To: design team
Subject: kick-off, single-axis FPV camera gimbal

We supply cameras and flight electronics to builders of spraying drones. Their pilots need a steady forward and downward view in spray, dust and sun. We need a small camera gimbal that tilts about one axis. It must arrive ready to bolt on, because our customers have no optical benches.

**Picture and motion**
- 1080p video over Ethernet, view at least 140 degrees wide.
- Commanded tilt from straight down to 25 degrees above level, at 90 degrees/s, held while the airframe pitches up to 25 degrees either way.
- Propeller vibration starts at 80 Hz. No more than a quarter of it may reach the camera. Flight loads reach 3 g.

**Vehicle interface**
- It hangs under a fore-and-aft strip 28 mm wide, 10 mm clear of the airframe. Four M2.5 screws come down through the strip on a 20 mm square. The strip is open between them for the cable.
- Existing vehicle sockets: one 1.25 mm pitch, eight-way, for power and Ethernet; one three-way servo, 2.54 mm pitch, for S.Bus tilt commands.
- Supply 12 V, 12 W at most.

**Limits**
- 75 mm across, 50 mm fore and aft, 65 mm high, mount included and cable excluded.
- 100 g with its cable.
- IP67, -10 to +50 C, outdoors.

**Business**
- 20,000 a year. Factory cost aim: 60 US dollars, electronics included.
- We run presses, injection machines, lathes, mills and a board line. Regular suppliers cover castings of every kind, forgings, extrusions, sintered and printed parts, rubber, springs, optics, windings, cable sets and finishing.

Please come back with a layout, the calculations behind it, and a plain list of what still needs testing.

## Design

**What the pilot's view asks of the joint**

The commanded travel is 115 degrees. The airframe can pitch 25 degrees either way, so the joint needs 165 degrees. That is under half a turn, so wires can cross the joint by twisting and no slip ring is needed.

At 160 degrees across 1,920 pixels, one pixel is 0.083 degrees. A geared servo with half a degree of backlash would shift the picture by six pixels. I choose a direct-drive brushless motor with an angle sensor on its shaft.

**Keeping water out without a moving seal**

An exposed head would need a seal at each pivot. On a 5 mm shaft, a drag of 0.1 N per mm of circumference gives about 4 mN m, twice what a motor this small can hold. So the whole joint goes under a clear fixed cover with only static seals.

A spherical cover loses on width. The arms reach 24 mm from the middle with 8.2 mm rounds, which needs an inside radius of about 25.2 mm once their edges are chamfered. With a 1.2 mm wall the sphere is 53 mm wide, against 50 mm allowed. A barrel turned about the tilt axis fits: its outside radius is 17.4 mm in the middle, and it has nearly flat ends.

**Two arms round a small head**

A single arm would put both bearings inside the motor, about 5 mm apart. There, 0.01 mm of play rocks the head 0.11 degrees, more than a pixel. With a bearing on each side the centres are 25.4 mm apart, and the same play gives 0.02 degrees. The second pivot can also be hollow, for the camera's wires.

The head is 26.8 x 22.8 mm and sweeps a radius of about 14.5 mm. The axis stands 26.7 mm over the base's rim, for the sake of the upward view, and the yoke's bridge takes 4.3 mm of that, so the head clears the bridge by 7.9 mm. Its shoulders clear the arms by 0.7 mm a side. The front glass stands 10.3 mm from the axis, ahead of the arms' 8.2 mm rounds, so the rounds stay out of a 160 degree view.

**Torque at 3 g**

I estimate the head at 21 g. At 3 g it weighs 0.021 x 29.4 = 0.62 N, so each millimetre of imbalance costs 0.62 mN m. With harness and bearing drag I expect about 0.6 mN m in all, to be tested.

An 1103-size motor with 9 slots and 12 poles gives 2 mN m continuously at 0.3 A and 6 mN m at 0.85 A. At 90 degrees/s its back-EMF is about 0.01 V, so speed costs nothing.

I buy the winding and magnet ring and build them into the joint, since a complete motor would add its own case and bearings. The steel rotor cup carries the magnets, closes their flux and presses into the head with 0.025 mm of interference.

**Getting the head between fixed arms**

The arms are one casting, 34.2 mm apart inside. Head and stator holder together measure 33.5 mm. A fixed spigot as long as the 1.3 mm arm wall would make that 34.8 mm, and the head would not go in. So the holder's face is flat. A pilot bush and a dowel enter from outside, and three unevenly spaced screws clamp it.

On the idle side, a hollow shaft passes through the arm into a flanged 5 x 8 x 2.5 mm bearing. A spring takes up the play of both bearings: 0.67 N/mm x 3 mm = 2 N. The shaft's 3.6 mm bore keeps 3.2 mm inside its insulating sleeve, enough for the camera plug on its 2.2 mm wide paddle.

A 1.5 mm pin in the idle arm runs in an arc slot of the head. It stops the head about 7 degrees beyond each end of the 165 degrees.

**Soft enough for 80 Hz**

Passing a quarter at 80 Hz needs a mount frequency below 80/√5 = 36 Hz. Solid silicone balls with a 6.4 mm seat and a modulus of 1 MPa give about 25 N/mm for four, which rings near 85 Hz under 88 g. That is right on the propellers.

Hollow balls with a 0.7 mm wall in 30 Shore A silicone should sag 0.4 mm. That gives √(9.81/0.0004)/2π = 25 Hz and passes about a tenth at 80 Hz. At 3 g they move about 1.2 mm.

The dampers button into two stamped plates. Their stems stand 5.3 mm proud of the mounting plate, inside the 10 mm above the strip. They leave 30.8 mm between them sideways, so the 28 mm strip lies flat with 1.4 mm to spare each side.

**Housings at 20,000 a year**

Milling the yoke from solid might take 20 minutes, or some 13 dollars of a 60 dollar product. The cost aim therefore settles on die-cast A380 aluminium for base, yoke, head shell and lid, with machining kept to seats, sealing faces and holes. The castings accept draft of mostly 1 to 3 degrees. The yoke carries 0.25 mm of stock on the arms' inner faces.

The dome is moulded polycarbonate with a hard coat. The arm covers are moulded PC-ABS and the lens holder glass-filled PBT. Both damper plates are stamped from 1 mm 5052 aluminium. The rotor cup, stator holder, pilot bush and idle shaft are turned, and the motor shaft is headed and ground.

**Sealing line, cable and heat**

The base's rim and its gasket groove are milled together. A 1 mm silicone cord in a 0.75 mm groove is squeezed by a quarter. Six M1.6 screws hold the dome. At 0.02 N m each gives about 60 N, or 11 MPa under its head, and I go no higher on polycarbonate. A membrane vent evens the pressure.

The 4 mm lead enters through a squeezed EPDM grommet. A ferrule crimped on its jacket sits between the base, which takes a pull, and a fork of the yoke, which takes a push or a twist.

The main board hangs under the yoke. Its 0.8 W processor presses a 7 x 7 mm pad onto the base: 0.8 x 0.00075/(3 x 49e-6) = 4 K across the pad.

**Order of assembly and service**

The head goes between the arms open and without a wire. The bush, dowel, stop pin and idle shaft follow from outside. The main board goes under the yoke, the camera's plug passes up the idle arm and through the shaft, and the lid closes the head. The encoder board plugs into the winding, so no wire is soldered in the arm.

The yoke then screws into the base, and the dome, dampers and mounting plate come last. For service, six screws free the dome. Bush and pins are held with low-strength retainer and can be drawn.

**Check against the brief**

- Size: met, 65 mm across, 43 mm fore and aft, 62.5 mm high over the stems, against 75, 50 and 65 mm.
- Mass: not shown, 88 g by estimate; with a 9 g lead on top it is 97 g, and so near the 100 g limit the pieces must be added up and the unit weighed with its cable.
- Picture: 1080p met, a 2 MP sensor with an Ethernet video processor; the 140 degree width is to be tested, as the lens's 160 degrees may be its diagonal. That would leave 160 x 1,920/2,203 = 139 degrees, so the lens must be ordered by its width.
- Travel with airframe pitch: joint travel met, 165 degrees before the stops; a clear view is missed at the upper end, where the base gets in the way, and waits for the buyer's answer.
- Speed: met by calculation, 90 degrees/s against about 0.01 V of back-EMF on a 12 V supply.
- Vibration: to be tested; about a tenth expected at 80 Hz straight up and down. The sideways and rocking modes must be worked out first.
- 3 g: to be tested; about 0.6 mN m expected against 2 mN m available, and 1.2 mm of damper movement.
- Strip, screws and sockets: met, M2.5 on 20 mm, 30.8 mm between the stems for the 28 mm strip, and plugs of eight ways at 1.25 mm and three at 2.54 mm.
- Ready to bolt on: met as drawn, with the lens glued at its set focus; four screws and two plugs remain.
- 12 V, 12 W: met by budget, 7.6 W motor peak plus about 2 W of electronics.
- IP67: to be tested.
- Spray and sun on the dome: not shown; the buyer must name the chemicals, and the coated polycarbonate be soaked in them under screw load and aged under UV light.
- -10 to +50 C: to be tested, hottest with the motor holding in full sun; a heat balance of motor, boards and sun comes before that.
- Cost: not costed; a priced parts list, electronics included, is due before release. Cast housings, stamped plates and the built-in motor serve it.

**Trade-offs I accept**

- There is no brake, so the head goes limp without power.
- On a flat deck the damper stems need 6 mm spacers under the mounting plate.
- Standing dome up, the mount is stiffer. I estimate 41 Hz, which would miss the vibration target, so this unit is for hanging.
- The dowel's hole leaves only 0.8 mm of floor before the coils.
- The board lands for image sensor and processor must be checked against the chosen chips before release.

**The base in the upward view**

At 25 degrees above level the base's edge lies about 40 degrees off the lens axis and can show at the top of the picture. With the airframe's nose 25 degrees down as well, the lens axis slants 50 degrees toward the base, and that sets the height of the tilt axis.

At 19.7 mm over the rim, which is enough for the head to clear the bridge, the lens axis would come down to the rim 19.7/tan 50 = 16.5 mm out. The base reaches nearly 20 mm out, so the lens would look straight into it. At 26.7 mm the lens axis passes the top of the dome's flange (26.7 - 2)/tan 50 = 20.7 mm out, 1.1 mm clear of its edge. The longer dome and arms cost 7 mm of height and about 3 g. With the nose down the base will still cover nearly the upper half of the picture, and the buyer must say whether that will do.

design.py (build123d, millimetres) builds the pieces and their assembly, and ends with product, the parts list, where each made piece names the folder of its shop programs. Its other words: bodies: what moves as one, the first standing still; joins: how the copies of a body hold; joints: a tree, each at 0 in the pose drawn; springs: their two ends; cables: drawn only; order: each copy with the way it comes from, and how far; show: about six seconds of the product at work; yearly: how many are made in a year; spec: the ratings, loads, sizes and flows of such a product; drives: what moves each axis; tools: tool points with their payload; tolerances: datums, sizes and fits that matter, by piece. Part 1 of 2:

FILE: design.py
"""Single-axis FPV camera gimbal: a direct-drive tilt head between two arms, under a sealed dome, on four rubber dampers."""

import math
from functools import cache

from build123d import *


# Heights, with the unit standing dome up on the stems of its dampers
STEM_H = 5.3
PLATE_T = 1.0
BALL_H = 5.2
BASE_H = 5.9
AXIS_H = 26.7  # tilt axis over the base's rim; the lens axis clears the dome's flange even at the upper end of the travel
DAMPER_PLATE_Z = STEM_H + PLATE_T + BALL_H
BASE_Z = DAMPER_PLATE_Z + PLATE_T
RIM_Z = BASE_Z + BASE_H
AXIS_Z = RIM_Z + AXIS_H

# Tilt, from the lens looking straight away from the base (-90 degrees of pitch) to +25 degrees of pitch
TRAVEL = 115
RESERVE = 25  # beyond each end of that, to make up for the vehicle's own pitch
TILT = 14
OVERTRAVEL = 4  # to the centres of the stop slot's ends; the pin's play in it adds 3 more

# Draft on cast and moulded faces
DRAFT_OUT = 1.5
DRAFT_IN = 3
DRAFT_LONG = 1
CAST_R = 0.5  # inside corners

# M1.6 screws and their holes
THREAD = 1.6
PITCH = 0.35
TAP_DRILL = 1.25
CLEAR_D = 1.8
TAP_DEEP = 3.3
DRILL_DEEP = 3.9
WAFER_HEAD_D, WAFER_HEAD_H, WAFER_EDGE, WAFER_L = 3.2, 0.8, 0.25, 4
MINI_HEAD_D, MINI_HEAD_H, MINI_L = 2.4, 0.55, 3.5
SHORT_L = 3
HEAD_SINK_D, HEAD_SINK = 2.7, 0.3  # counterbore for a head of that size
SINK_D = 2.5  # 90 degree countersink for a head of that size
TAPPER_D, TAPPER_HEAD_D, TAPPER_HEAD_H, TAPPER_L, TAPPER_PILOT = 1.4, 2.7, 1.16, 4, 1.15
BOSS_D = 3.4
DOWEL_D, DOWEL_L, DOWEL_PLAY = 1.5, 4, 0.05
PEG_D, PEG_H, PEG_PLAY = 1, 0.7, 0.05

# Dome: two arcs turned about the tilt axis, carried down to the flange
CROWN_R = 17.4
CROWN_ARC = 64
FLANK_ARC = 30
KNEE = 13  # degrees at which the two arcs meet
DOME_END = 26.5
DOME_EDGE = 1.6
DOME_WALL = 1.2
FLANGE_W = 1.8
FLANGE_T = 2
EAR_R = 2.4
EAR_BLEND = 1.2
DOME_EAR_H = 2.7
EAR_SINK_D, EAR_SINK = 3.4, 0.9
SIDE_EAR = (15.1, 19.1)
END_EAR = 30.1

# Base
BASE_W = 2.0  # its rim beyond the dome's foot
BASE_EAR_H = 3.7
BASE_FLOOR = 1.2
TRAY_IN = 1.3  # the tray's wall inside the dome's foot
RECESS_AT, RECESS_R = (19.6, 18.6), 7
GASKET_OUT, GASKET_D = 0.35, 1.0
GROOVE_W, GROOVE_DEEP = 1.5, 0.75
FLOOR_SCREW = (13.8, 12.2)
PLATE_SCREW = (23.9, 5)
BASE_BOSS_D = 4.2
LEAD_AT = (0, 6)
LEAD_D = 4
LEAD_BOSS_D, LEAD_BOSS_H, LEAD_HOLE = 9.4, 2.2, 6
GROMMET_FLANGE_D, GROMMET_SEAT_D, GROMMET_SEAT, GROMMET_SQUEEZE = 7, 8.2, 0.7, 0.2
GROMMET_LIP_D, GROMMET_LIP_H, GROMMET_NOSE_D, GROMMET_BORE = 7, 0.7, 5.4, 3.8
FERRULE_FLATS, FERRULE_H, FERRULE_FLANGE_D, FERRULE_FLANGE_T, FERRULE_SINK = 4.6, 2.6, 7, 0.3, 0.15
FERRULE_BORE = 3.5  # as crimped into the jacket
VENT_AT, VENT_D, MEMBRANE_D, MEMBRANE_T = (8, -12), 1.5, 4.5, 0.2

# Damper mount
DAMPER_AT = (18.7, 15.8)
PLATE_CORNERS = [(28.3, 9.5, 25), (20.8, 22.4, 4.5), (7.5, 15.8, 26)]  # x, y and radius, in one quarter
EYE_D, SLIT_W, SLIT_ANGLE, SLIT_L = 4.6, 1, 45, 7
# Vehicle mount: four M2.5 threads on a 20 mm square, screwed from the vehicle's side, through a bracket at most 30 wide
# that lies between the stems and has an opening for the lead, or through spacers 6 long on a flat deck
MOUNT_PITCH, MOUNT_THREAD, COLLAR_H = 20, 2.5, 0.9
WINDOW = (18, 19, 7)  # length, width and corner radius
VENT_WINDOW_D = 2.5
BALL_D, BALL_SEAT_D = 8.6, 6.4
LIP_D, LIP_H = 7, 1.4
STEM_D, STEM_CONE_H, STEM_LIP_D, STEM_LIP_H = 4, 1.3, 6.6, 0.5
DAMPER_BORE = 3
BALL_WALL = 0.7

# Yoke, with heights from the base's rim
FLOOR_GAP = 0.25
FLOOR_UNDER, FLOOR_TOP = -0.5, 0.8
PAD_D, PAD_TOP = 3.7, 1.1
BRIDGE = (30, 21, 4.3)  # length, width and corner radius
BRIDGE_H = 4.3
YOKE_WALL = 1.1
ARM_IN, ARM_OUT = 17.1, 24
ARM_R = 8.2
SHANK_FOOT, SHANK_NECK, NECK_R = 4.9, 4.4, 4  # half widths, and the blend into the round end
ARM_ROOT_R = 3
ARM_ROOT_X = 13
ARM_STOCK = 0.25  # on the inner faces as cast
COVER_T, COVER_FROM, COVER_SEAM = 1.2, 8.5, 0.1
COVER_SCREW_R = 5.7
EDGE_BREAK, INNER_BREAK_ARC = 0.35, 260  # chamfer of the arms, and the degrees that it runs round their inner faces
MOTOR_WALL_X, IDLE_WALL_X = 18.4, 19.4  # floors of the two arm pockets
DUCT_HALF, DUCT_FROM = 3.4, 18.5
HOOK_Y, HOOK_W, HOOK_T, HOOK_GAP, HOOK_L, HOOK_ROOT = 2.2, 1.3, 1, 0.5, 1.2, 1.6
PILOT_D = 6.5
JOINT_SCREW_R, IDLE_SCREW_ANGLES, MOTOR_SCREW_ANGLES, DOWEL_ANGLE = 5, (60, 180, 300), (40, 130, 260), 230
PHASE_AT, PHASE_WINDOW = (0, -5.4), (4.4, 1.8)  # where the winding's plug passes the arm's wall
ENCODER_SCREW_R, ENCODER_SCREW_ANGLES = 5.1, (85, 305)
STOP_R, STOP_ANGLE = 5.8, 120
FORK_GAP, FORK_WALL, FORK_FRONT, FORK_BACK = 4.45, 1.5, 1.6, 2.7  # holds the lead's ferrule; at its root, and from the lead's middle
BOARD_SCREW = (11.7, 7.7)

# Head, with z along the lens from the tilt axis
HEAD = (26.8, 22.8, 4.9)  # length, width and corner radius at the rear rim
FACE_Z, REAR_Z = 9.8, -8.4
HEAD_DRAFT = 1.1
FACE_EDGE = 0.7
FACE_WALL = 1.4
HEAD_WALL, HEAD_ROOM_R = 1.1, 1.2
HEAD_IN_DRAFT = 2
SHOULDER_R, SHOULDER_X, SHOULDER_BLEND = 8.1, 16.4, 0.8
SEAT_WALL_X = 10.2  # the thick wall that holds the rotor cup
LID_SCREW = (9.5, 9.2)
LID_T, LID_EDGE, LID_RIB_W, LID_RIB_H, LID_PLAY = 1.1, 0.7, 1.1, 0.8, 0.2
LID_RIB_L = (12, 9)
SLOT_W, SLOT_DEEP = 2.1, 1.6
BEZEL_D, BEZEL_BORE, BEZEL_SINK, BEZEL_PROUD = 13, 8.6, 0.4, 0.4
FACE_HOLE_D, BEZEL_PLAY = 10.6, 0.2
SENSOR_SCREW_Y, SENSOR_PEG = 7.9, (-2.2, 8.6)
SENSOR_BOSS_W, SENSOR_BOSS_R = 5.6, 2.1  # at its root

# Camera: M8 x 0.5 board lens over a 1/2.7 inch sensor
LENS_THREAD, LENS_PITCH = 8, 0.5
LENS_D, LENS_TOP, GLASS_D, GLASS_RISE = 8.2, 10, 5, 0.5
LENS_BACK, LENS_NECK = -2.4, 5.5
SENSOR_BOARD_Z, SENSOR_BOARD_T = -6.2, 0.8
SENSOR_BOARD_X, SENSOR_BOARD_Y = 7.2, 9.9
SENSOR = (6.4, 5, 0.7)
HOLDER_BASE, HOLDER_BASE_H, HOLDER_ROOM, HOLDER_ROOM_H = 11, 3.2, 8.8, 1.9
HOLDER_D, HOLDER_H = 10.4, 8.5
HOLDER_SCREW, HOLDER_PEG = (4.6, 6.9), (-4.8, 4.8)
FILTER_W, FILTER_T = 8.2, 0.3
CAMERA_SOCKET_AT = (0, 4)  # on the board's back

# Tilt motor, 9 slots and 12 poles, with lengths along the axis from the head's middle
CUP_D, CUP_PRESS, CUP_BORE, CUP_STEP_D = 14, 0.025, 12.4, 11.8
CUP_X, CUP_FLOOR, CUP_END = 7.6, 2, 14.4
HUB_D, HUB_OUT, HUB_LEAD_IN = 4, 1.5, 0.15  # the boss behind the cup's floor
CUP_RIM_D, CUP_RIM, CUP_ROOM_D = 14.4, 0.5, 14.5
MAGNET_X, MAGNET_L, AIR_GAP = 10.4, 3.6, 0.15
STATOR_D, STATOR_BORE, STATOR_X, STACK = 11, 6.2, 10.7, 3
SLOTS, BACK_IRON_D, TOOTH_W, SHOE_T, SLOT_MOUTH = 9, 7.4, 1.1, 0.4, 1.4  # the mouth is the one that cogs least
COIL_T = 0.65
MOTOR_BEARING, MOTOR_BEARING_X = (2, 5, 2.5), 10.4  # MR52ZZ: bore, outside and width
BEARING_WEB_D, BEARING_BOND, JOURNAL_PLAY = 4.2, 0.02, 0.01  # outer rings are bonded and inner rings slide on, so both bearings keep their play
STATOR_SEAT_D, HOLDER_FLANGE_D, HOLDER_FLANGE_T = 7.2, 13.2, 2.4
BUSH_BORE, BUSH_DEEP, DOWEL_DEEP = 5, 1.8, 1.6  # the depths are those in the stator holder
SHAFT_LAND_D, SHAFT_HEAD_D, SHAFT_HEAD_H, SHAFT_END, MAGNET_SINK = 2.8, 4.4, 1.1, 16.8, 0.5
ENCODER_MAGNET = (3, 2)
ENCODER_BOARD_X, ENCODER_BOARD_T, ENCODER_BOARD_R = 19.9, 0.8, 6.7
ENCODER_TAB_W, ENCODER_TAB_END = 6, 7.9
PHASE_SOCKET, PHASE_SINK, PHASE_PLAY = (3.4, 1.5, 2), 0.1, 0.1  # three ways at 1 mm pitch
PHASE_HEADER, POST_W, POST_L, POST_PITCH = (3, 1.2, 1), 0.3, 3.5, 1
BOND = 0.04  # play of bonded seats
PILOT_PLAY = 0.02
LEAD_IN = 0.3

# Idle pivot
IDLE_BEARING, BEARING_FLANGE_D, BEARING_FLANGE_T = (5, 8, 2.5), 9.2, 0.6  # MF85ZZ: bore, outside and width, and its flange
IDLE_ROOM_D, SPOT_FACE_D, SPOT_FACE_X = 10, 9.6, 14.4
IDLE_FLANGE_D, IDLE_FLANGE_T, IDLE_BORE, IDLE_END, IDLE_NOTCH_D = 13.2, 1.2, 3.6, 12.2, 4.8
IDLE_FLARE, IDLE_RELIEF = 0.4, 0.4  # chamfers at the bore's mouth and under the flange's edge
SPRING_D, SPRING_WIRE, SPRING_COILS, SPRING_FREE, SPRING_L = 5.9, 0.4, 2, 5.4, 2.4  # 2 N as fitted
SLEEVE_WALL, SLEEVE_END = 0.2, 11.8  # insulation where wires pass through metal, and how near the head's middle it ends
LINER_Z, LINER_L = 2.2, 5  # in the ducts of the arms, from the base's rim

# Main board, hung under the yoke
MAIN_BOARD_Z, MAIN_BOARD_T = 15.3, 1
MAIN_BOARD_X, MAIN_BOARD_Y, MAIN_WING_X, MAIN_WING_Y, LEAD_NOTCH_W = 21.3, 9.8, 10.8, 14.4, 7.8
BOARD_CORNER = 1
PROCESSOR_AT, PROCESSOR = (-15.9, -1.4), (8, 8, 0.85)
PAD_SQUEEZE = 0.25
LEAD_SOCKET_AT, ARM_SOCKET_AT, COAX_SOCKET_AT = (-0.6, -5.3), (9.2, 0.4), (-8.1, 0)
SOCKET_DEEP, SOCKET_H, PLUG_OUT, PLUG_IN, PLUG_H = 4.25, 2.9, 2, 3, 1.9  # JST SH, 1 mm pitch
COAX_SOCKET, COAX_TONGUE = (5.4, 2.1, 0.6), (4.6, 1.2, 0.5)  # Hirose BM23FR, 16 ways at 0.35 mm pitch
COAX_PADDLE, COAX_TAIL = (7, 2.2, 0.6), 4.4  # carries the plug; the wires leave its end, that far from the plug's middle
ENCODER_SOCKET_AT, FLAT_SOCKET, FLAT_PLUG, FLAT_PLUG_IN = (0, -3.1), (7.8, 2.8, 1.75), (6.4, 3.4, 1.2), 2  # Hirose DF52, 0.8 mm pitch
PLUG_GRIP = 0.04

# Plugs at the lead's far end
VIDEO_PLUG = (11.25, 5.7, 4.15)  # JST GH, eight ways at 1.25 mm pitch, of which six are wired
SERVO_PLUG = (7.8, 14, 2.6)  # three ways at 2.54 mm pitch

UP = (Align.CENTER, Align.CENTER, Align.MIN)
DOWN = (Align.CENTER, Align.CENTER, Align.MAX)
SIDES = (1, -1)
FLIP = Rot(180, 0, 0)


def sin(degrees):
    return math.sin(math.radians(degrees))


def cos(degrees):
    return math.cos(math.radians(degrees))


def tan(degrees):
    return math.tan(math.radians(degrees))


def four(x, y):
    """A place and its mirror images in the other three quarters."""
    return [(x, y), (-x, y), (-x, -y), (x, -y)]


def clock(radius, angle):
    """A place round the tilt axis, by its angle from the arm's tip."""
    return radius * sin(angle), radius * cos(angle)


def facing_down(z):
    return Plane((0, 0, z), x_dir=(1, 0, 0), z_dir=(0, 0, -1))


def across(x, side=1, z=0, inward=False):
    """The plane square to the tilt axis, x from the middle on that side, with its y upward."""
    way = -side if inward else side
    return Plane((side * x, 0, z), x_dir=(0, way, 0), z_dir=(way, 0, 0))


def drafted(plane, sketch, depth, angle):
    """A prism from a sketch laid on the plane, which narrows along the plane's normal."""
    prism = Solid.extrude(sketch.face(), (0, 0, depth))
    return plane * prism.draft(prism.faces().sort_by(Axis.Z)[1:-1], Plane.XY, angle)


def pin(plane, diameter, depth, angle):
    """A round boss or cored hole, which narrows along the plane's normal."""
    return Solid.make_cone(diameter / 2, diameter / 2 - depth * tan(angle), depth, plane)


def shifted(plane, place):
    return Plane(plane.from_local_coords(place), x_dir=plane.x_dir, z_dir=plane.z_dir)


def turned(*corners):
    """A solid of revolution about z, from the corners (diameter, z) of its section."""
    with BuildPart() as body:
        with BuildSketch(Plane.XZ):
            with BuildLine():
                Polyline(*[(d / 2, z) for d, z in corners], close=True)
            make_face()
        revolve()
    return body.part


def tubular(front, back, bore):
    """A hollow turned piece. Its outside before and behind its largest diameter, and its bore, all run from the same end."""
    return turned(*front, *back, *reversed(bore))


def tapped_hole(plane):
    """A blind M1.6 hole along the plane's normal."""
    tip = TAP_DRILL / 2 / tan(59)
    return plane * turned((0, 0), (THREAD, 0), (THREAD, TAP_DEEP), (TAP_DRILL, TAP_DEEP), (TAP_DRILL, DRILL_DEEP), (0, DRILL_DEEP + tip))


def peg(plane):
    """A locating peg that hangs under the plane, with a lead-in."""
    return plane * turned((0, 0), (PEG_D, 0), (PEG_D - 0.03, LEAD_IN - PEG_H), (PEG_D - LEAD_IN, -PEG_H), (0, -PEG_H))


EARS = [*four(*SIDE_EAR), (END_EAR, 0), (-END_EAR, 0)]
FOOT_R = CROWN_R + (AXIS_H - FLANGE_T) * tan(DRAFT_LONG)
COVER_X = ARM_OUT - COVER_T
DUCT_X = (DUCT_FROM + COVER_X) / 2
MAIN_BOARD_TOP = MAIN_BOARD_Z + MAIN_BOARD_T
SENSOR_BOARD_TOP = SENSOR_BOARD_Z + SENSOR_BOARD_T
MOTOR_SCREWS = [clock(JOINT_SCREW_R, angle) for angle in MOTOR_SCREW_ANGLES]
IDLE_SCREWS = [clock(JOINT_SCREW_R, angle) for angle in IDLE_SCREW_ANGLES]
ENCODER_SCREWS = [clock(ENCODER_SCREW_R, angle) for angle in ENCODER_SCREW_ANGLES]
DOWEL_AT = clock(JOINT_SCREW_R, DOWEL_ANGLE)
STOP_AT = clock(STOP_R, STOP_ANGLE)
SENSOR_SCREWS = [(0, side * SENSOR_SCREW_Y) for side in SIDES]
SENSOR_PEGS, HOLDER_SCREWS, HOLDER_PEGS = ([(side * x, side * y) for side in SIDES] for x, y in (SENSOR_PEG, HOLDER_SCREW, HOLDER_PEG))
FERRULE_Z = BASE_Z + LEAD_BOSS_H + GROMMET_LIP_H - FERRULE_SINK
MOTOR_JOURNAL, MOTOR_SEAT_D = MOTOR_BEARING[0] - JOURNAL_PLAY, MOTOR_BEARING[1] + BEARING_BOND
IDLE_JOURNAL, IDLE_SEAT_D = IDLE_BEARING[0] - JOURNAL_PLAY, IDLE_BEARING[1] + BEARING_BOND
CUP_HUB, SHAFT_X = MOTOR_JOURNAL + BEARING_BOND, CUP_X - HUB_OUT
SPRING_X = SPOT_FACE_X + BEARING_FLANGE_T


# ---------------------------------------------------------------- dome, gasket and base


def barrel_line(crown, out):
    """The dome's line along the axis, of that height in the middle and set off by out."""
    with BuildLine() as line:
        CenterArc((0, crown - CROWN_ARC), CROWN_ARC + out, 90 - KNEE, 2 * KNEE)
        x, y = (CROWN_ARC - FLANK_ARC) * sin(KNEE), crown - CROWN_ARC + (CROWN_ARC - FLANK_ARC) * cos(KNEE)
        sweep_angle = math.degrees(math.asin((DOME_END + out + 1 - x) / (FLANK_ARC + out))) - KNEE
        CenterArc((x, y), FLANK_ARC + out, 90 - KNEE, -sweep_angle)
        CenterArc((-x, y), FLANK_ARC + out, 90 + KNEE, sweep_angle)
    return line.line


def barrel_section(crown, out, bottom):
    """What lies under that line, down to y = bottom."""
    top = barrel_line(crown, out)
    left, right = top.vertices().sort_by(Axis.X)[0], top.vertices().sort_by(Axis.X)[-1]
    with BuildSketch() as section:
        with BuildLine():
            add(top)
            Polyline((left.X, left.Y), (left.X, bottom), (right.X, bottom), (right.X, right.Y))
        make_face()
    return section.sketch


@cache
def plan(out):
    """The outline of the dome's foot, set off by out."""
    half = barrel_section(FOOT_R, out, 0)
    with BuildSketch() as outline:
        add(half)
        mirror(about=Plane.XZ)
        Rectangle(2 * (DOME_END + out), 4 * FOOT_R, mode=Mode.INTERSECT)
        ends = outline.vertices().group_by(Axis.X)
        fillet(ends[0] + ends[-1], max(DOME_EDGE + out, 1))
    return outline.sketch


def eared_plan(out):
    """The same outline with the six screw ears blended in."""
    body = plan(out)
    with BuildSketch() as outline:
        add(body)
        with Locations(*[Location((x, y, 0), math.degrees(math.atan2(-y, -x))) for x, y in EARS]):
            Circle(EAR_R)
        fillet([v for v in outline.vertices() if any(abs(math.dist((v.X, v.Y), ear) - EAR_R) < 1e-4 for ear in EARS)], EAR_BLEND)
    return outline.sketch


@cache
def dome_body(out):
    """The dome as a full body: its outside at out = 0, the room within at out = -DOME_WALL."""
    crown, leg = barrel_section(CROWN_R, out, 0), barrel_section(CROWN_R, out, -1)
    lean, end = Location((0, 0, AXIS_H), (DRAFT_LONG, 0, 0)), DOME_END + out
    with BuildPart() as body:
        extrude(lean * leg, AXIS_H + 2, dir=(0, sin(DRAFT_LONG), -cos(DRAFT_LONG)))
        mirror(about=Plane.XZ)
        revolve(lean * crown, Axis((0, 0, AXIS_H), (1, 0, 0)), 180 - 2 * DRAFT_LONG)
        for side in SIDES:
            split(bisect_by=Plane((side * end, 0, FLANGE_T), z_dir=(side * cos(DRAFT_LONG), 0, sin(DRAFT_LONG))), keep=Keep.BOTTOM)
        split(bisect_by=Plane.XY)
        ends = body.faces().sort_by(Axis.X)
        fillet([e for face in (ends[0], ends[-1]) for e in face.edges() if e.center().Z > 1], DOME_EDGE + out)
    return body.part


def make_dome():
    outside, room, flange = dome_body(0), dome_body(-DOME_WALL), eared_plan(FLANGE_W)
    with BuildPart() as dome:
        add(drafted(Plane.XY, flange, FLANGE_T, DRAFT_LONG))
        add(outside)
        fillet(dome.faces().filter_by(Plane.XY).sort_by(Axis.Z)[-1].inner_wires()[0].edges(), CAST_R)
        for ear in EARS:
            add(pin(shifted(Plane.XY.offset(FLANGE_T), ear), 2 * EAR_R - 0.2, DOME_EAR_H - FLANGE_T, DRAFT_LONG))
        add(room, mode=Mode.SUBTRACT)
        with Locations(*[(x, y, DOME_EAR_H) for x, y in EARS]):
            CounterBoreHole(CLEAR_D / 2, EAR_SINK_D / 2, EAR_SINK, DOME_EAR_H)
    return dome.part


def make_gasket():
    """A round silicone cord, drawn free: the dome squeezes it by a quarter."""
    path = plan(GASKET_OUT).wire()
    with BuildPart() as gasket:
        with BuildSketch(Plane(path @ 0, z_dir=path % 0)):
            Circle(GASKET_D / 2)
        sweep(path=path)
    return gasket.part


@cache
def base_room():
    """The inside of the tray, round its bosses and the humps over the corner recesses."""
    under_yoke, floor = BASE_H + FLOOR_UNDER, Plane.XY.offset(BASE_FLOOR - 0.1)
    with BuildPart() as room:
        add(drafted(facing_down(BASE_H), plan(-TRAY_IN), BASE_H - BASE_FLOOR, DRAFT_IN))
        for place in four(*RECESS_AT):
            add(pin(shifted(floor, place), 2 * (RECESS_R + BASE_FLOOR), BASE_H - BASE_EAR_H + 0.1, DRAFT_IN), mode=Mode.SUBTRACT)
        for place in four(*FLOOR_SCREW) + four(*PLATE_SCREW):
            add(pin(shifted(floor, place), BASE_BOSS_D, under_yoke - floor.origin.Z, DRAFT_IN), mode=Mode.SUBTRACT)
        add(pin(shifted(floor, LEAD_AT), LEAD_BOSS_D, LEAD_BOSS_H - floor.origin.Z, DRAFT_IN), mode=Mode.SUBTRACT)
        fillet(room.faces().sort_by(Axis.Z)[0].edges(), CAST_R)
    return room.part


@cache
def base_casting():
    step = BASE_H - BASE_EAR_H
    room = base_room()
    with BuildPart() as base:
        add(drafted(facing_down(BASE_H), eared_plan(BASE_W), BASE_EAR_H, DRAFT_OUT))
        add(drafted(facing_down(step), plan(BASE_W - BASE_EAR_H * tan(DRAFT_OUT)), step, DRAFT_OUT))
        for place in four(*RECESS_AT):  # room for the dampers' lips
            add(pin(shifted(Plane.XY, place), 2 * RECESS_R, step, DRAFT_IN), mode=Mode.SUBTRACT)
        add(room, mode=Mode.SUBTRACT)
        add(pin(shifted(Plane.XY, LEAD_AT), GROMMET_SEAT_D, GROMMET_SEAT, 2 * DRAFT_IN), mode=Mode.SUBTRACT)
        add(pin(shifted(Plane.XY.offset(GROMMET_SEAT), LEAD_AT), LEAD_HOLE + 0.1, LEAD_BOSS_H - GROMMET_SEAT, DRAFT_IN), mode=Mode.SUBTRACT)
    return base.part


def make_base():
    """The rim and the gasket's groove are milled together, which sets the squeeze."""
    casting, outer, inner = base_casting(), plan(GASKET_OUT + GROOVE_W / 2), plan(GASKET_OUT - GROOVE_W / 2)
    with BuildPart() as base:
        add(casting)
        with BuildSketch(Plane.XY.offset(BASE_H)):
            add(outer)
            add(inner, mode=Mode.SUBTRACT)
        extrude(amount=GROOVE_DEEP, dir=(0, 0, -1), mode=Mode.SUBTRACT)
        with Locations(*[(x, y, BASE_H) for x, y in EARS]):
            Hole(THREAD / 2, BASE_EAR_H + 0.1)
        for x, y in four(*FLOOR_SCREW):
            add(tapped_hole(shifted(facing_down(BASE_H + FLOOR_UNDER), (x, y))), mode=Mode.SUBTRACT)
        for x, y in four(*PLATE_SCREW):
            add(tapped_hole(shifted(Plane.XY, (x, y))), mode=Mode.SUBTRACT)
        with Locations((*VENT_AT, 0)):
            Cylinder(VENT_D / 2, BASE_FLOOR, align=UP, mode=Mode.SUBTRACT)
    return base.part


def make_grommet():
    """Drawn free: the lead, the bore of the base, the ferrule and the damper plate all squeeze it."""
    body, top = LEAD_HOLE + 2 * GROMMET_SQUEEZE, LEAD_BOSS_H + GROMMET_LIP_H
    return turned((GROMMET_BORE, -PLATE_T), (GROMMET_NOSE_D, -PLATE_T), (GROMMET_NOSE_D, -GROMMET_SQUEEZE), (GROMMET_FLANGE_D, -GROMMET_SQUEEZE),
                  (GROMMET_FLANGE_D, GROMMET_SEAT), (body, GROMMET_SEAT), (body, LEAD_BOSS_H), (GROMMET_LIP_D, LEAD_BOSS_H),
                  (GROMMET_LIP_D, LEAD_BOSS_H + 0.3), (LEAD_HOLE - 0.2, top), (GROMMET_BORE, top))


# ---------------------------------------------------------------- damper mount


def plate_outline():
    """Corners (x, y, radius) of both plates: bowed ends, four lobes and hollow sides."""
    half = PLATE_CORNERS + [(-x, y, r) for x, y, r in reversed(PLATE_CORNERS)]
    return half + [(-x, -y, r) for x, y, r in half]


def eye_slits():
    """Both ends of the slit that opens each eye to its lobe's edge."""
    x, y = DAMPER_AT
    return list(zip(four(x, y), four(x + SLIT_L * cos(SLIT_ANGLE), y + SLIT_L * sin(SLIT_ANGLE))))


def plate_blank():
    corners = plate_outline()
    with BuildSketch() as blank:
        with BuildLine():
            FilletPolyline(*[(x, y) for x, y, _ in corners], radius=[r for _, _, r in corners], close=True)
        make_face()
        with Locations(*four(*DAMPER_AT)):
            Circle(EYE_D / 2, mode=Mode.SUBTRACT)
        for eye, end in eye_slits():
            SlotCenterPoint(((eye[0] + end[0]) / 2, (eye[1] + end[1]) / 2), end, SLIT_W, mode=Mode.SUBTRACT)
    return blank.sketch


def make_damper_plate():
    blank = plate_blank()
    with BuildPart() as plate:
        with BuildSketch():
            add(blank)
            with Locations(LEAD_AT):
                Circle(GROMMET_NOSE_D / 2 + 0.1, mode=Mode.SUBTRACT)
            with Locations(VENT_AT):
                Circle(VENT_WINDOW_D / 2, mode=Mode.SUBTRACT)
        extrude(amount=PLATE_T, dir=(0, 0, 1))
        with Locations(*[Pos(x, y) * FLIP for x, y in four(*PLATE_SCREW)]):
            CounterSinkHole(CLEAR_D / 2, SINK_D / 2, PLATE_T, 90)
    return plate.part


def make_mounting_plate():
    blank = plate_blank()
    with BuildPart() as plate:
        with BuildSketch():
            add(blank)
            RectangleRounded(*WINDOW, mode=Mode.SUBTRACT)
        extrude(amount=PLATE_T, dir=(0, 0, 1))
        with GridLocations(MOUNT_PITCH, MOUNT_PITCH, 2, 2):  # drawn and tapped collars
            Cylinder((MOUNT_THREAD + PLATE_T) / 2, PLATE_T + COLLAR_H, align=UP)
            Hole(MOUNT_THREAD / 2)
    return plate.part


@cache
def damper_body():
    """A ball between two necks; the stem pulls its lip through the mounting plate."""
    neck, low, high, top = EYE_D / 2 + 0.05, STEM_H + PLATE_T, DAMPER_PLATE_Z, BASE_Z + LIP_H
    with BuildPart() as body:
        with BuildSketch(Plane.XZ) as section:
            with BuildLine():
                Polyline((BALL_SEAT_D / 2, high), (neck, high), (neck, BASE_Z), (LIP_D / 2, BASE_Z), (LIP_D / 2, top), (0, top), (0, 0), (STEM_D / 2, 0),
                         (STEM_D / 2, STEM_H - STEM_CONE_H), (STEM_LIP_D / 2, STEM_H - STEM_LIP_H), (STEM_LIP_D / 2, STEM_H), (neck, STEM_H), (neck, low), (BALL_SEAT_D / 2, low))
                ThreePointArc((BALL_SEAT_D / 2, low), (BALL_D / 2, (low + high) / 2), (BALL_SEAT_D / 2, high))
            make_face()
            fillet(section.vertices().group_by(Axis.Y)[-1].sort_by(Axis.X)[-1], LIP_H / 2)
        revolve()
    return body.part


@cache
def damper_room():
    """The hollow that leaves the ball a thin shell."""
    middle, half, top = STEM_H + PLATE_T + BALL_H / 2, BALL_H / 2 - BALL_WALL, BASE_Z + LIP_H
    bulge = (BALL_D - BALL_SEAT_D) / 2
    arc = ((BALL_H / 2) ** 2 + bulge**2) / (2 * bulge) - BALL_WALL
    widest = BALL_D / 2 - BALL_WALL
    corner = widest - arc + math.sqrt(arc**2 - half**2)
    with BuildPart() as room:
        with BuildSketch(Plane.XZ):
            with BuildLine():
                Polyline((corner, middle + half), (DAMPER_BORE / 2, middle + half), (DAMPER_BORE / 2, top), (0, top), (0, STEM_H), (DAMPER_BORE / 2, STEM_H),
                         (DAMPER_BORE / 2, middle - half), (corner, middle - half))
                ThreePointArc((corner, middle - half), (widest, middle), (corner, middle + half))
            make_face()
        revolve()
    return room.part


def make_damper():
    body, room = damper_body(), damper_room()
    with BuildPart() as damper:
        add(body)
        add(room, mode=Mode.SUBTRACT)
    return damper.part


# ---------------------------------------------------------------- yoke and arm covers


def keyhole(out, bottom):
    """An arm's outline about the tilt axis, set off by out, down to that height over the base's rim."""
    with BuildSketch() as outline:
        with Locations(Rot(0, 0, -90)):
            Circle(ARM_R + out)
        Polygon((-SHANK_FOOT - out, -AXIS_H), (SHANK_FOOT + out, -AXIS_H), (SHANK_NECK + out, 0), (-SHANK_NECK - out, 0), align=None)
        fillet([v for v in outline.vertices() if -ARM_R < v.Y < -1], NECK_R - out)
        split(bisect_by=Plane.XZ.offset(AXIS_H - bottom), keep=Keep.BOTTOM)
    return outline.sketch


def arm_out(x):
    """How far the drafted outline of an arm lies outside its nominal one at x."""
    return (ARM_IN - x) * tan(DRAFT_LONG)


def arm_gap(stock=0.0):
    """The room between the arms: as milled, or with stock and draft as cast."""
    top = AXIS_H + ARM_R + 1
    lean = (top - BRIDGE_H) * tan(DRAFT_LONG) if stock else 0
    with BuildPart() as gap:
        with BuildSketch(Plane.XZ) as section:
            Polygon((stock + lean - ARM_IN, BRIDGE_H), (ARM_IN - stock - lean, BRIDGE_H), (ARM_IN - stock, top), (stock - ARM_IN, top), align=None)
            fillet(section.vertices().group_by(Axis.Y)[0], ARM_ROOT_R)
        extrude(amount=2 * ARM_R, both=True)
    return gap.part


@cache
def arm_pocket(side):
    """The hollow of an arm, round its screw bosses. The motor's arm is on side 1."""
    floor = MOTOR_WALL_X if side > 0 else IDLE_WALL_X
    bosses = [(0, COVER_SCREW_R, COVER_X)] + [(angle, ENCODER_SCREW_R, ENCODER_BOARD_X) for angle in ENCODER_SCREW_ANGLES if side > 0]
    with BuildPart() as pocket:
        add(drafted(across(COVER_X, side, AXIS_H, inward=True), keyhole(arm_out(COVER_X) - YOKE_WALL, COVER_FROM), COVER_X - floor, DRAFT_IN))
        for angle, radius, top in bosses:
            add(drafted(across(floor, side, AXIS_H), wall_boss(clock(radius, angle), 90 - angle, BOSS_D + 0.3), top - floor, DRAFT_IN), mode=Mode.SUBTRACT)
        fillet(pocket.faces().sort_by(Axis((0, 0, 0), (side, 0, 0)))[0].edges(), CAST_R)
    return pocket.part


def wall_boss(place, way, width):
    """The outline of a screw boss that runs on into the wall beside it."""
    with BuildSketch() as boss:
        with Locations(Location((*place, 0), way)):
            with Locations((width / 2, 0)):
                SlotCenterToCenter(width, width)
    return boss.sketch


def riser_outline(inset):
    with BuildSketch() as riser:
        RectangleRounded(COVER_X - DUCT_FROM - 2 * inset, 2 * (DUCT_HALF - inset), 1 - inset)
    return riser.sketch


@cache
def lead_fork():
    """Hangs from the bridge, takes the ferrule's flats between its cheeks and stands on its flange."""
    roof = BRIDGE_H - YOKE_WALL
    with BuildSketch() as outline:  # seen from below, so it opens toward +y
        with Locations((0, FORK_FRONT)):
            Rectangle(FORK_GAP + 2 * FORK_WALL, FORK_FRONT + FORK_BACK + FORK_WALL, align=(Align.CENTER, Align.MAX))
            Rectangle(FORK_GAP, FORK_FRONT + FORK_BACK, align=(Align.CENTER, Align.MAX), mode=Mode.SUBTRACT)
        fillet(outline.vertices(), 0.6)
    return drafted(shifted(Plane.XY.offset(roof), LEAD_AT).rotated((180, 0, 0)), outline.sketch, RIM_Z + roof - FERRULE_Z - FERRULE_FLANGE_T, HEAD_IN_DRAFT)


@cache
def yoke_room():
    """The hollow under the bridge, and the cable ducts from there up both arms."""
    length, width, corner = BRIDGE[0] - 2 * YOKE_WALL, BRIDGE[1] - 2 * YOKE_WALL, BOSS_D / 2 + 0.15
    under, height = Plane.XY.offset(FLOOR_UNDER), BRIDGE_H - YOKE_WALL - FLOOR_UNDER
    with BuildSketch() as bay:
        Rectangle(length, width)
        with Locations(*four(BOARD_SCREW[0] - corner + 4, BOARD_SCREW[1] - corner + 4)):  # the main board's bosses
            RectangleRounded(8, 8, corner, mode=Mode.SUBTRACT)
        fillet([v for v in bay.vertices() if abs(v.X) > length / 2 - 0.01 or abs(v.Y) > width / 2 - 0.01], 2 * CAST_R)
    with BuildSketch() as duct:
        Rectangle(DUCT_FROM + COVER_X, 2 * DUCT_HALF - 0.4)
    riser, fork = riser_outline(0), lead_fork()
    with BuildPart() as room:
        add(drafted(under, bay.sketch, height, DRAFT_IN))
        add(drafted(under, duct.sketch, height, DRAFT_IN))
        add(fork, mode=Mode.SUBTRACT)
        fillet(room.faces().sort_by(Axis.Z)[-1].edges(), CAST_R)
        for side in SIDES:
            add(drafted(shifted(under, (side * DUCT_X, 0)), riser, COVER_FROM + 0.4 - FLOOR_UNDER, HEAD_IN_DRAFT))
    return room.part


@cache
def yoke_body(stock):
    """Floor, bridge and arms, still solid."""
    gap = arm_gap(stock)
    with BuildPart() as arms:
        for side in SIDES:
            add(drafted(across(ARM_ROOT_X, side, AXIS_H), keyhole(arm_out(ARM_ROOT_X), 0), ARM_OUT - ARM_ROOT_X, DRAFT_LONG))
        chamfer([e for e in arms.edges() if abs(e.center().X) > ARM_OUT - 0.01 and e.center().Z > 1], EDGE_BREAK)
        with Locations(*[(side * ARM_OUT, 0, COVER_FROM) for side in SIDES]):
            Box(2 * COVER_T, 3 * ARM_R, 2 * AXIS_H, align=UP, mode=Mode.SUBTRACT)
        add(gap, mode=Mode.SUBTRACT)
    with BuildSketch() as bridge:
        RectangleRounded(*BRIDGE)
    with BuildPart() as yoke:
        add(drafted(Plane.XY.offset(FLOOR_UNDER), plan(-TRAY_IN - FLOOR_GAP), FLOOR_TOP - FLOOR_UNDER, DRAFT_IN))
        for side in SIDES:  # the floor falls away under the slides that form the arms
            split(bisect_by=Plane((side * (BRIDGE[0] / 2 + 2 * CAST_R), 0, FLOOR_TOP), z_dir=(side * sin(DRAFT_LONG), 0, cos(DRAFT_LONG))), keep=Keep.BOTTOM)
        add(drafted(Plane.XY, bridge.sketch, BRIDGE_H, DRAFT_OUT))
        fillet(yoke.faces().filter_by(Plane.XY).sort_by(Axis.Z)[1].inner_wires()[0].edges(), CAST_R)
        add(arms.part)
        for place in four(*FLOOR_SCREW):
            add(pin(shifted(Plane.XY, place), PAD_D, PAD_TOP, 2 * DRAFT_IN))
    return yoke.part


def yoke_feet():
    """What stands out under the floor: the ends of the board's bosses, and the lead's fork."""
    return [pin(shifted(facing_down(FLOOR_UNDER), place), BOSS_D, FLOOR_UNDER + RIM_Z - MAIN_BOARD_TOP, HEAD_IN_DRAFT) for place in four(*BOARD_SCREW)] + [lead_fork()]


def arm_cores(side):
    """The cored holes in an arm's wall: the pilot's, with its lead-in, and on the motor's side the window for the winding's plug."""
    floor = MOTOR_WALL_X if side > 0 else IDLE_WALL_X
    wall, mouth, cored = floor - ARM_IN + 0.6, PILOT_D + 2 * LEAD_IN, PILOT_D - 0.2
    pilot = turned((0, -1.6), (mouth + 0.15, -1.6), (mouth, 0), (cored, (mouth - cored) / 2), (cored - 0.15, wall), (0, wall))
    with BuildSketch() as window:
        SlotOverall(*PHASE_WINDOW)
    plane = across(floor, side, AXIS_H, inward=True)
    return [plane * pilot] + [drafted(shifted(plane.offset(-0.1), PHASE_AT), window.sketch, wall, DRAFT_IN)] * (side > 0)


def inner_break(side):
    """The chamfer round an arm's inner face, which also leads the head in."""
    with BuildPart() as wedge:
        with BuildSketch(Plane((0, 0, AXIS_H), x_dir=(side, 0, 0), z_dir=(0, -side, 0)).rotated((-INNER_BREAK_ARC / 2, 0, 0))):
            Polygon((ARM_IN - EDGE_BREAK, ARM_R - 2 * EDGE_BREAK), (ARM_IN + 2 * EDGE_BREAK, ARM_R + EDGE_BREAK), (ARM_IN - EDGE_BREAK, ARM_R + EDGE_BREAK), align=None)
        revolve(axis=Axis((0, 0, AXIS_H), (1, 0, 0)), revolution_arc=INNER_BREAK_ARC)
    return wedge.part


def make_yoke():
    body, hollows = yoke_body(0), [yoke_room(), *[shape for side in SIDES for shape in (arm_pocket(side), inner_break(side), *arm_cores(side))]]
    feet = yoke_feet()
    with BuildPart() as yoke:
        add(body)
        add(hollows, mode=Mode.SUBTRACT)
        add(feet)
        with Locations(*[(x, y, PAD_TOP) for x, y in four(*FLOOR_SCREW)]):
            Hole(CLEAR_D / 2, PAD_TOP - FLOOR_UNDER)
        for place in four(*BOARD_SCREW):
            add(tapped_hole(shifted(Plane.XY.offset(MAIN_BOARD_TOP - RIM_Z), place)), mode=Mode.SUBTRACT)
        motor = [((0, 0), PILOT_D), (DOWEL_AT, DOWEL_D), *[(p, CLEAR_D) for p in MOTOR_SCREWS], *[(p, THREAD) for p in ENCODER_SCREWS]]
        idle = [((0, 0), PILOT_D), (STOP_AT, DOWEL_D), *[(p, THREAD) for p in IDLE_SCREWS]]
        for side, holes in ((1, motor), (-1, idle)):
            with BuildSketch(across(ARM_IN, side, AXIS_H)):
                for place, diameter in holes:
                    with Locations(place):
                        Circle(diameter / 2)
            extrude(amount=ENCODER_BOARD_X - ARM_IN, mode=Mode.SUBTRACT)
            add(tapped_hole(shifted(across(COVER_X, side, AXIS_H, inward=True), (0, COVER_SCREW_R))), mode=Mode.SUBTRACT)
    return yoke.part


def make_arm_cover():
    """Two hooks tuck behind the arm's foot, and one screw holds the tip."""
    foot = COVER_FROM + COVER_SEAM - AXIS_H
    with BuildPart() as cover:
        add(drafted(Plane.XY, keyhole(arm_out(COVER_X), COVER_FROM + COVER_SEAM), COVER_T, DRAFT_LONG))
        chamfer([e for e in cover.edges().group_by(Axis.Z)[-1] if e.center().Y > foot + 1], EDGE_BREAK)
        with Locations(*[(side * HOOK_Y, foot, 0) for side in SIDES]):
            Box(HOOK_W, HOOK_ROOT, HOOK_GAP + HOOK_T, align=(Align.CENTER, Align.MIN, Align.MAX))
        with Locations(*[(side * HOOK_Y, foot, -HOOK_GAP) for side in SIDES]):
            Box(HOOK_W, HOOK_L + COVER_SEAM, HOOK_T, align=(Align.CENTER, Align.MAX, Align.MAX))
        with Locations((0, COVER_SCREW_R, COVER_T)):
            CounterBoreHole(CLEAR_D / 2, HEAD_SINK_D / 2, HEAD_SINK)
    return cover.part


# ---------------------------------------------------------------- head and camera

HEAD_ROOM_X, HEAD_ROOM_Y = HEAD[0] / 2 - HEAD_WALL, HEAD[1] / 2 - HEAD_WALL


def head_outline(out=0.0):
    with BuildSketch() as outline:
        RectangleRounded(HEAD[0] + 2 * out, HEAD[1] + 2 * out, HEAD[2] + out)
    return outline.sketch


@cache
def head_room():
    """The inside of the head, round the lid's corner bosses and the two bosses of the sensor board, each with a peg that locates the board."""
    ceiling, corner = FACE_Z - FACE_WALL, BOSS_D / 2 - 0.1
    pegs = [peg(shifted(Plane.XY.offset(SENSOR_BOARD_TOP), place)) for place in SENSOR_PEGS]
    with BuildSketch() as outline:
        with Locations(((SEAT_WALL_X - HEAD_ROOM_X) / 2, 0)):
            Rectangle(SEAT_WALL_X + HEAD_ROOM_X, 2 * HEAD_ROOM_Y)
        with Locations(*four(LID_SCREW[0] - corner + 4, LID_SCREW[1] - corner + 4)):
            RectangleRounded(8, 8, corner, mode=Mode.SUBTRACT)
        offset(amount=-HEAD_ROOM_R)
        offset(amount=HEAD_ROOM_R)
    with BuildSketch() as boss:  # seen from the lid, so y is reversed
        with Locations((SENSOR_BOSS_R, SENSOR_BOSS_R - SENSOR_SCREW_Y)):
            RectangleRounded(SENSOR_BOSS_W, 8, SENSOR_BOSS_R, align=(Align.MAX, Align.MAX))
    with BuildPart() as room:
        add(drafted(Plane.XY.offset(REAR_Z), outline.sketch, ceiling - REAR_Z, HEAD_IN_DRAFT))
        for angle in (0, 180):
            add(drafted(facing_down(ceiling).rotated((0, 0, angle)), boss.sketch, ceiling - SENSOR_BOARD_TOP, HEAD_IN_DRAFT), mode=Mode.SUBTRACT)
        fillet(room.faces().sort_by(Axis.Z)[-1].edges(), CAST_R)
        add(pegs, mode=Mode.SUBTRACT)
    return room.part


def head_cores():
    """The cored holes of the head: lens, motor side and idle side."""
    face = pin(facing_down(FACE_Z - BEZEL_SINK), FACE_HOLE_D + 0.1, FACE_WALL - BEZEL_SINK, DRAFT_IN)
    motor = pin(across(SHOULDER_X, 1, inward=True), CUP_D - 0.4, SHOULDER_X - SEAT_WALL_X + 0.9, HEAD_IN_DRAFT)
    idle = pin(across(SHOULDER_X, -1, inward=True), IDLE_SEAT_D - 0.3, SHOULDER_X - HEAD_ROOM_X + 0.9, HEAD_IN_DRAFT)
    return face, motor, idle

@cache
def head_casting():
    room, root = head_room(), HEAD[0] / 2 - HEAD[2]
    beyond = RESERVE + OVERTRAVEL
    with BuildSketch() as slot:  # the stop pin runs in it, round the room for the idle bearing's flange
        SlotArc(CenterArc((0, 0), STOP_R, 90 + STOP_ANGLE + beyond, -TRAVEL - 2 * beyond, mode=Mode.PRIVATE), SLOT_W)
        with Locations(Rot(0, 0, 90 + STOP_ANGLE)):
            Circle(IDLE_ROOM_D / 2)
        fillet([v for v in slot.vertices() if math.hypot(v.X, v.Y) < STOP_R], CAST_R)
    with BuildPart() as head:
        lead = 2 * SHOULDER_BLEND  # the body starts behind the rim, so that the shoulders' blends run out there
        add(drafted(Plane.XY.offset(REAR_Z - lead), head_outline(lead * tan(HEAD_DRAFT)), FACE_Z - REAR_Z + lead, HEAD_DRAFT))
        chamfer(head.edges().group_by(Axis.Z)[-1], FACE_EDGE)
        for side in SIDES:
            add(pin(across(root, side), 2 * (SHOULDER_R + (SHOULDER_X - root) * tan(DRAFT_LONG)), SHOULDER_X - root, DRAFT_LONG))
        fillet([e for e in head.edges() if all(abs(math.hypot(p.Y, p.Z) - SHOULDER_R) < 0.2 and abs(p.X) < SHOULDER_X - 1 for p in (e @ 0, e @ 0.5, e @ 1))], SHOULDER_BLEND)
        ends = head.edges().group_by(Axis.X)
        chamfer(ends[0] + ends[-1], EDGE_BREAK)
        split(bisect_by=Plane.XY.offset(REAR_Z))
        add([room, *head_cores()], mode=Mode.SUBTRACT)
        add(pin(facing_down(FACE_Z), BEZEL_D + 2 * BEZEL_PLAY, BEZEL_SINK, 2 * DRAFT_IN), mode=Mode.SUBTRACT)
        add(drafted(across(SHOULDER_X, -1, inward=True), slot.sketch, SLOT_DEEP, DRAFT_IN), mode=Mode.SUBTRACT)
    return head.part


def make_head_shell():
    casting, rim = head_casting(), CUP_END - CUP_RIM
    with BuildPart() as head:
        add(casting)
        add(across(0) * turned((0, CUP_X), (CUP_D, CUP_X), (CUP_D, rim), (CUP_ROOM_D, rim), (CUP_ROOM_D, SHOULDER_X), (0, SHOULDER_X)), mode=Mode.SUBTRACT)
        add(across(0, -1) * turned((0, 0), (IDLE_SEAT_D, 0), (IDLE_SEAT_D, SPOT_FACE_X - LEAD_IN), (IDLE_SEAT_D + 2 * LEAD_IN, SPOT_FACE_X), (SPOT_FACE_D, SPOT_FACE_X),
                                   (SPOT_FACE_D, SHOULDER_X), (0, SHOULDER_X)), mode=Mode.SUBTRACT)
        for place in four(*LID_SCREW):
            add(tapped_hole(shifted(Plane.XY.offset(REAR_Z), place)), mode=Mode.SUBTRACT)
        for place in SENSOR_SCREWS:
            add(tapped_hole(shifted(Plane.XY.offset(SENSOR_BOARD_TOP), place)), mode=Mode.SUBTRACT)
    return head.part


@cache
def lid_casting():
    """Four ribs set it in the shell; as the shell's side walls differ, it fits one way only."""
    inset = LID_PLAY + LID_RIB_W / 2
    ribs = [((0, side * (HEAD_ROOM_Y - inset)), LID_RIB_L[0], 0) for side in SIDES] + [((x, 0), LID_RIB_L[1], 90) for x in (SEAT_WALL_X - inset, inset - HEAD_ROOM_X)]
    with BuildPart() as lid:
        add(drafted(facing_down(0), head_outline(), LID_T, DRAFT_IN))
        fillet(lid.edges().group_by(Axis.Z)[0], LID_EDGE)
        for place, length, angle in ribs:
            with BuildSketch(mode=Mode.PRIVATE) as rib:
                SlotOverall(length, LID_RIB_W, rotation=angle)
            add(drafted(shifted(Plane.XY, place), rib.sketch, LID_RIB_H, DRAFT_IN))
        for place in four(*LID_SCREW):
            add(pin(shifted(Plane.XY.offset(-LID_T), place), HEAD_SINK_D, HEAD_SINK, 2 * DRAFT_IN), mode=Mode.SUBTRACT)
    return lid.part


def make_head_lid():
    casting = lid_casting()
    with BuildPart() as lid:
        add(casting)
        with Locations(*four(*LID_SCREW)):
            Hole(CLEAR_D / 2)
    return lid.part


def bezel_section():
    spigot, top, low = FACE_HOLE_D - BEZEL_PLAY, BEZEL_SINK + BEZEL_PROUD, BEZEL_SINK - FACE_WALL
    rim = [(BEZEL_D - 2 * LEAD_IN, top), (BEZEL_D, top - LEAD_IN), (BEZEL_D, 0)]
    back = [(spigot, 0), (spigot, low + LEAD_IN), (spigot - 2 * LEAD_IN, low)]
    return rim, back, [(BEZEL_BORE + 2 * LEAD_IN, top), (BEZEL_BORE, top - LEAD_IN), (BEZEL_BORE, low)]


def make_lens_bezel():
    return tubular(*bezel_section())


@cache
def lens_holder_body():
    """Two pegs centre it over the image sensor."""
    pegs = [peg(shifted(Plane.XY, place)) for place in HOLDER_PEGS]
    with BuildSketch() as foot:
        RectangleRounded(HOLDER_BASE, HOLDER_BASE, 1)
        for x, y in HOLDER_SCREWS:
            SlotCenterPoint((x * 0.9, y * 0.8), (x, y), BOSS_D)
    with BuildPart() as body:
        add(drafted(Plane.XY, foot.sketch, HOLDER_BASE_H, DRAFT_LONG))
        add(pin(Plane.XY.offset(HOLDER_BASE_H), HOLDER_D, HOLDER_H - HOLDER_BASE_H, DRAFT_LONG))
        add(pegs)
    return body.part


@cache
def lens_holder_room():
    with BuildSketch() as outline:
        RectangleRounded(HOLDER_ROOM, HOLDER_ROOM, 0.4)
    return drafted(Plane.XY, outline.sketch, HOLDER_ROOM_H, DRAFT_LONG)


def make_lens_holder():
    body, room = lens_holder_body(), lens_holder_room()
    with BuildPart() as holder:
        add(body)
        add(room, mode=Mode.SUBTRACT)
        Hole(LENS_THREAD / 2)
        with Locations(*HOLDER_SCREWS):
            Hole(TAPPER_PILOT / 2)
    return holder.part


def make_lens_barrel():
    seat = LENS_TOP - 1.2
    return turned((4.4, LENS_BACK), (LENS_THREAD, LENS_BACK), (LENS_THREAD, LENS_NECK), (LENS_D, LENS_NECK), (LENS_D, LENS_TOP), (LENS_D - 1, LENS_TOP),
                  (GLASS_D + 0.6, LENS_TOP - 0.3), (GLASS_D, LENS_TOP - 0.3), (GLASS_D, seat), (2.4, seat), (1.6, LENS_NECK), (4.4, LENS_BACK + 5))


def make_lens_front_glass():
    rim, seat = LENS_TOP - 0.2, LENS_TOP - 1.2
    with BuildPart() as glass:
        with BuildSketch(Plane.XZ):
            with BuildLine():
                Polyline((0, rim + GLASS_RISE), (0, seat), (GLASS_D / 2, seat), (GLASS_D / 2, rim))
                TangentArc((0, rim + GLASS_RISE), (GLASS_D / 2, rim), tangent=(1, 0))
            make_face()
        revolve()
    return glass.part


def make_lens_rear_glass():
    return turned((0, LENS_BACK + 0.2), (4.4, LENS_BACK + 0.6), (4.4, LENS_BACK + 5), (0, LENS_BACK + 5.4))


def block(length, width, height):
    with BuildPart() as body:
        Box(length, width, height, align=UP)
    return body.part


def make_infrared_filter():
    return block(FILTER_W, FILTER_W, FILTER_T)


def make_image_sensor():
    return block(*SENSOR)


# ---------------------------------------------------------------- tilt motor and pivots


def rotor_cup_section():
    seat, end, rim, step = CUP_D + CUP_PRESS, CUP_END - CUP_X, CUP_END - CUP_RIM - CUP_X, MAGNET_X - CUP_X
    bore = [(CUP_BORE + 2 * LEAD_IN, end), (CUP_BORE, end - LEAD_IN), (CUP_BORE, step), (CUP_STEP_D, step), (CUP_STEP_D, CUP_FLOOR)]
    hub = [(CUP_HUB + 2 * HUB_LEAD_IN, CUP_FLOOR), (CUP_HUB, CUP_FLOOR - HUB_LEAD_IN), (CUP_HUB, -HUB_OUT)]
    return [(CUP_RIM_D, end), (CUP_RIM_D, rim)], [(seat, rim), (seat, 0.5), (seat - 2 * LEAD_IN, 0), (HUB_D, 0), (HUB_D, -HUB_OUT)], bore + hub


def make_rotor_cup():
    """Steel, so that it is its own flux ring."""
    return tubular(*rotor_cup_section())


def ring(outside, bore, length):
    with BuildPart() as body:
        Cylinder(outside / 2, length, align=UP)
        Hole(bore / 2)
    return body.part


def make_rotor_magnet():
    return ring(CUP_BORE - BOND, STATOR_D + 2 * AIR_GAP, MAGNET_L)


def make_stator_stack():
    with BuildPart() as stack:
        with BuildSketch():
            Circle(STATOR_D / 2)
            Circle(STATOR_D / 2 - SHOE_T, mode=Mode.SUBTRACT)
            with PolarLocations(STATOR_D / 2, SLOTS, 180 / SLOTS):
                Rectangle(4 * SHOE_T, SLOT_MOUTH, mode=Mode.SUBTRACT)
            with PolarLocations(STATOR_D / 4, SLOTS):
                Rectangle(STATOR_D / 2 - SHOE_T, TOOTH_W)
            Circle(BACK_IRON_D / 2)
            Circle(STATOR_BORE / 2, mode=Mode.SUBTRACT)
        extrude(amount=STACK)
    return stack.part


def make_stator_coil():
    """One of the nine tooth coils."""
    inner, outer = BACK_IRON_D / 2 + 0.05, STATOR_D / 2 - SHOE_T - 0.2
    with BuildPart() as coil:
        with BuildSketch(Plane((inner, 0, STACK / 2), x_dir=(0, 1, 0), z_dir=(1, 0, 0))):
            RectangleRounded(TOOTH_W + 2 * COIL_T, STACK + 2 * COIL_T, COIL_T)
            Rectangle(TOOTH_W, STACK, mode=Mode.SUBTRACT)
        extrude(amount=outer - inner)
    return coil.part


def stator_holder_section():
    nose, tube, stack_end = MOTOR_BEARING_X - ARM_IN, STATOR_BORE - BOND, STATOR_X + STACK - ARM_IN
    flange = [(HOLDER_FLANGE_D - 2 * LEAD_IN, 0), (HOLDER_FLANGE_D, -LEAD_IN), (HOLDER_FLANGE_D, -HOLDER_FLANGE_T)]
    back = [(STATOR_SEAT_D, -HOLDER_FLANGE_T), (STATOR_SEAT_D, stack_end), (tube, stack_end), (tube, nose + LEAD_IN), (tube - LEAD_IN, nose)]
    socket = [(PILOT_D + 2 * LEAD_IN, 0), (PILOT_D, -LEAD_IN), (PILOT_D, -BUSH_DEEP), (BEARING_WEB_D, -BUSH_DEEP)]
    seat = [(BEARING_WEB_D, nose + MOTOR_BEARING[2]), (MOTOR_SEAT_D, nose + MOTOR_BEARING[2]), (MOTOR_SEAT_D, nose + LEAD_IN), (MOTOR_SEAT_D + LEAD_IN, nose)]
    return flange, back, socket + seat


NOTCH_W, NOTCH_Y = PHASE_SOCKET[0] + PHASE_PLAY, PHASE_AT[1] + PHASE_SOCKET[1] / 2  # for the winding's socket


def make_stator_holder():
    """Its origin lies in the face that seats on the arm. Nothing stands out of that face, so the head slides in between the arms."""
    body = tubular(*stator_holder_section())
    with BuildPart() as holder:
        add(body)
        with Locations(*MOTOR_SCREWS):
            Hole(THREAD / 2)
        with Locations(DOWEL_AT):
            Hole((DOWEL_D + DOWEL_PLAY) / 2, DOWEL_DEEP)
        with BuildSketch():
            with Locations((0, NOTCH_Y)):
                Rectangle(NOTCH_W, HOLDER_FLANGE_D / 2, align=(Align.CENTER, Align.MAX))
                with GridLocations(NOTCH_W, 0, 2, 1):  # drilled corners
                    Circle((DOWEL_D + DOWEL_PLAY) / 2)
        extrude(amount=-HOLDER_FLANGE_T, mode=Mode.SUBTRACT)
    return holder.part


BUSH_L = MOTOR_WALL_X - ARM_IN + BUSH_DEEP


def pilot_bush_section():
    outside = PILOT_D - PILOT_PLAY
    return [(outside - 2 * LEAD_IN, 0), (outside, LEAD_IN), (outside, BUSH_L)], [], [(BUSH_BORE, 0), (BUSH_BORE, BUSH_L)]


def make_pilot_bush():
    """Goes in from outside once the head is between the arms, and centres the stator holder in the arm's reamed hole."""
    return tubular(*pilot_bush_section())


SHAFT_L = MOTOR_BEARING_X + MOTOR_BEARING[2] - SHAFT_X  # up to its land


def motor_shaft_section(journal=MOTOR_JOURNAL):
    end, socket = SHAFT_END - SHAFT_X, ENCODER_MAGNET[0] + 0.1
    return [(0, 0), (journal - LEAD_IN, 0), (journal, LEAD_IN), (journal, SHAFT_L), (SHAFT_LAND_D, SHAFT_L), (SHAFT_LAND_D, end - SHAFT_HEAD_H),
            (SHAFT_HEAD_D, end - SHAFT_HEAD_H), (SHAFT_HEAD_D, end), (socket, end), (socket, end - MAGNET_SINK), (0, end - MAGNET_SINK)]


def make_motor_shaft():
    """Slides through its bearing and is bonded in the cup's hub, with land, inner ring and spacer closed up; no force passes the balls. Its head centres the encoder's magnet."""
    return turned(*motor_shaft_section())


def make_rotor_spacer():
    return ring(SHAFT_LAND_D, MOTOR_BEARING[0] + 0.05, MOTOR_BEARING_X - CUP_X - CUP_FLOOR)


def bearing_rings(bore, outside, width):
    parting = bore + (outside - bore) / 3
    return ring(parting, bore, width), ring(outside, parting + 0.1, width)


def make_motor_bearing_inner():
    return bearing_rings(*MOTOR_BEARING)[0]


def make_motor_bearing_outer():
    return bearing_rings(*MOTOR_BEARING)[1]


def make_idle_bearing_inner():
    return bearing_rings(*IDLE_BEARING)[0]


def make_idle_bearing_outer():
    plain, flange = bearing_rings(*IDLE_BEARING)[1], ring(BEARING_FLANGE_D, IDLE_BEARING[1], BEARING_FLANGE_T)
    with BuildPart() as outer:
        add(plain)
        with Locations((0, 0, IDLE_BEARING[2] - BEARING_FLANGE_T)):
            add(flange)
    return outer.part
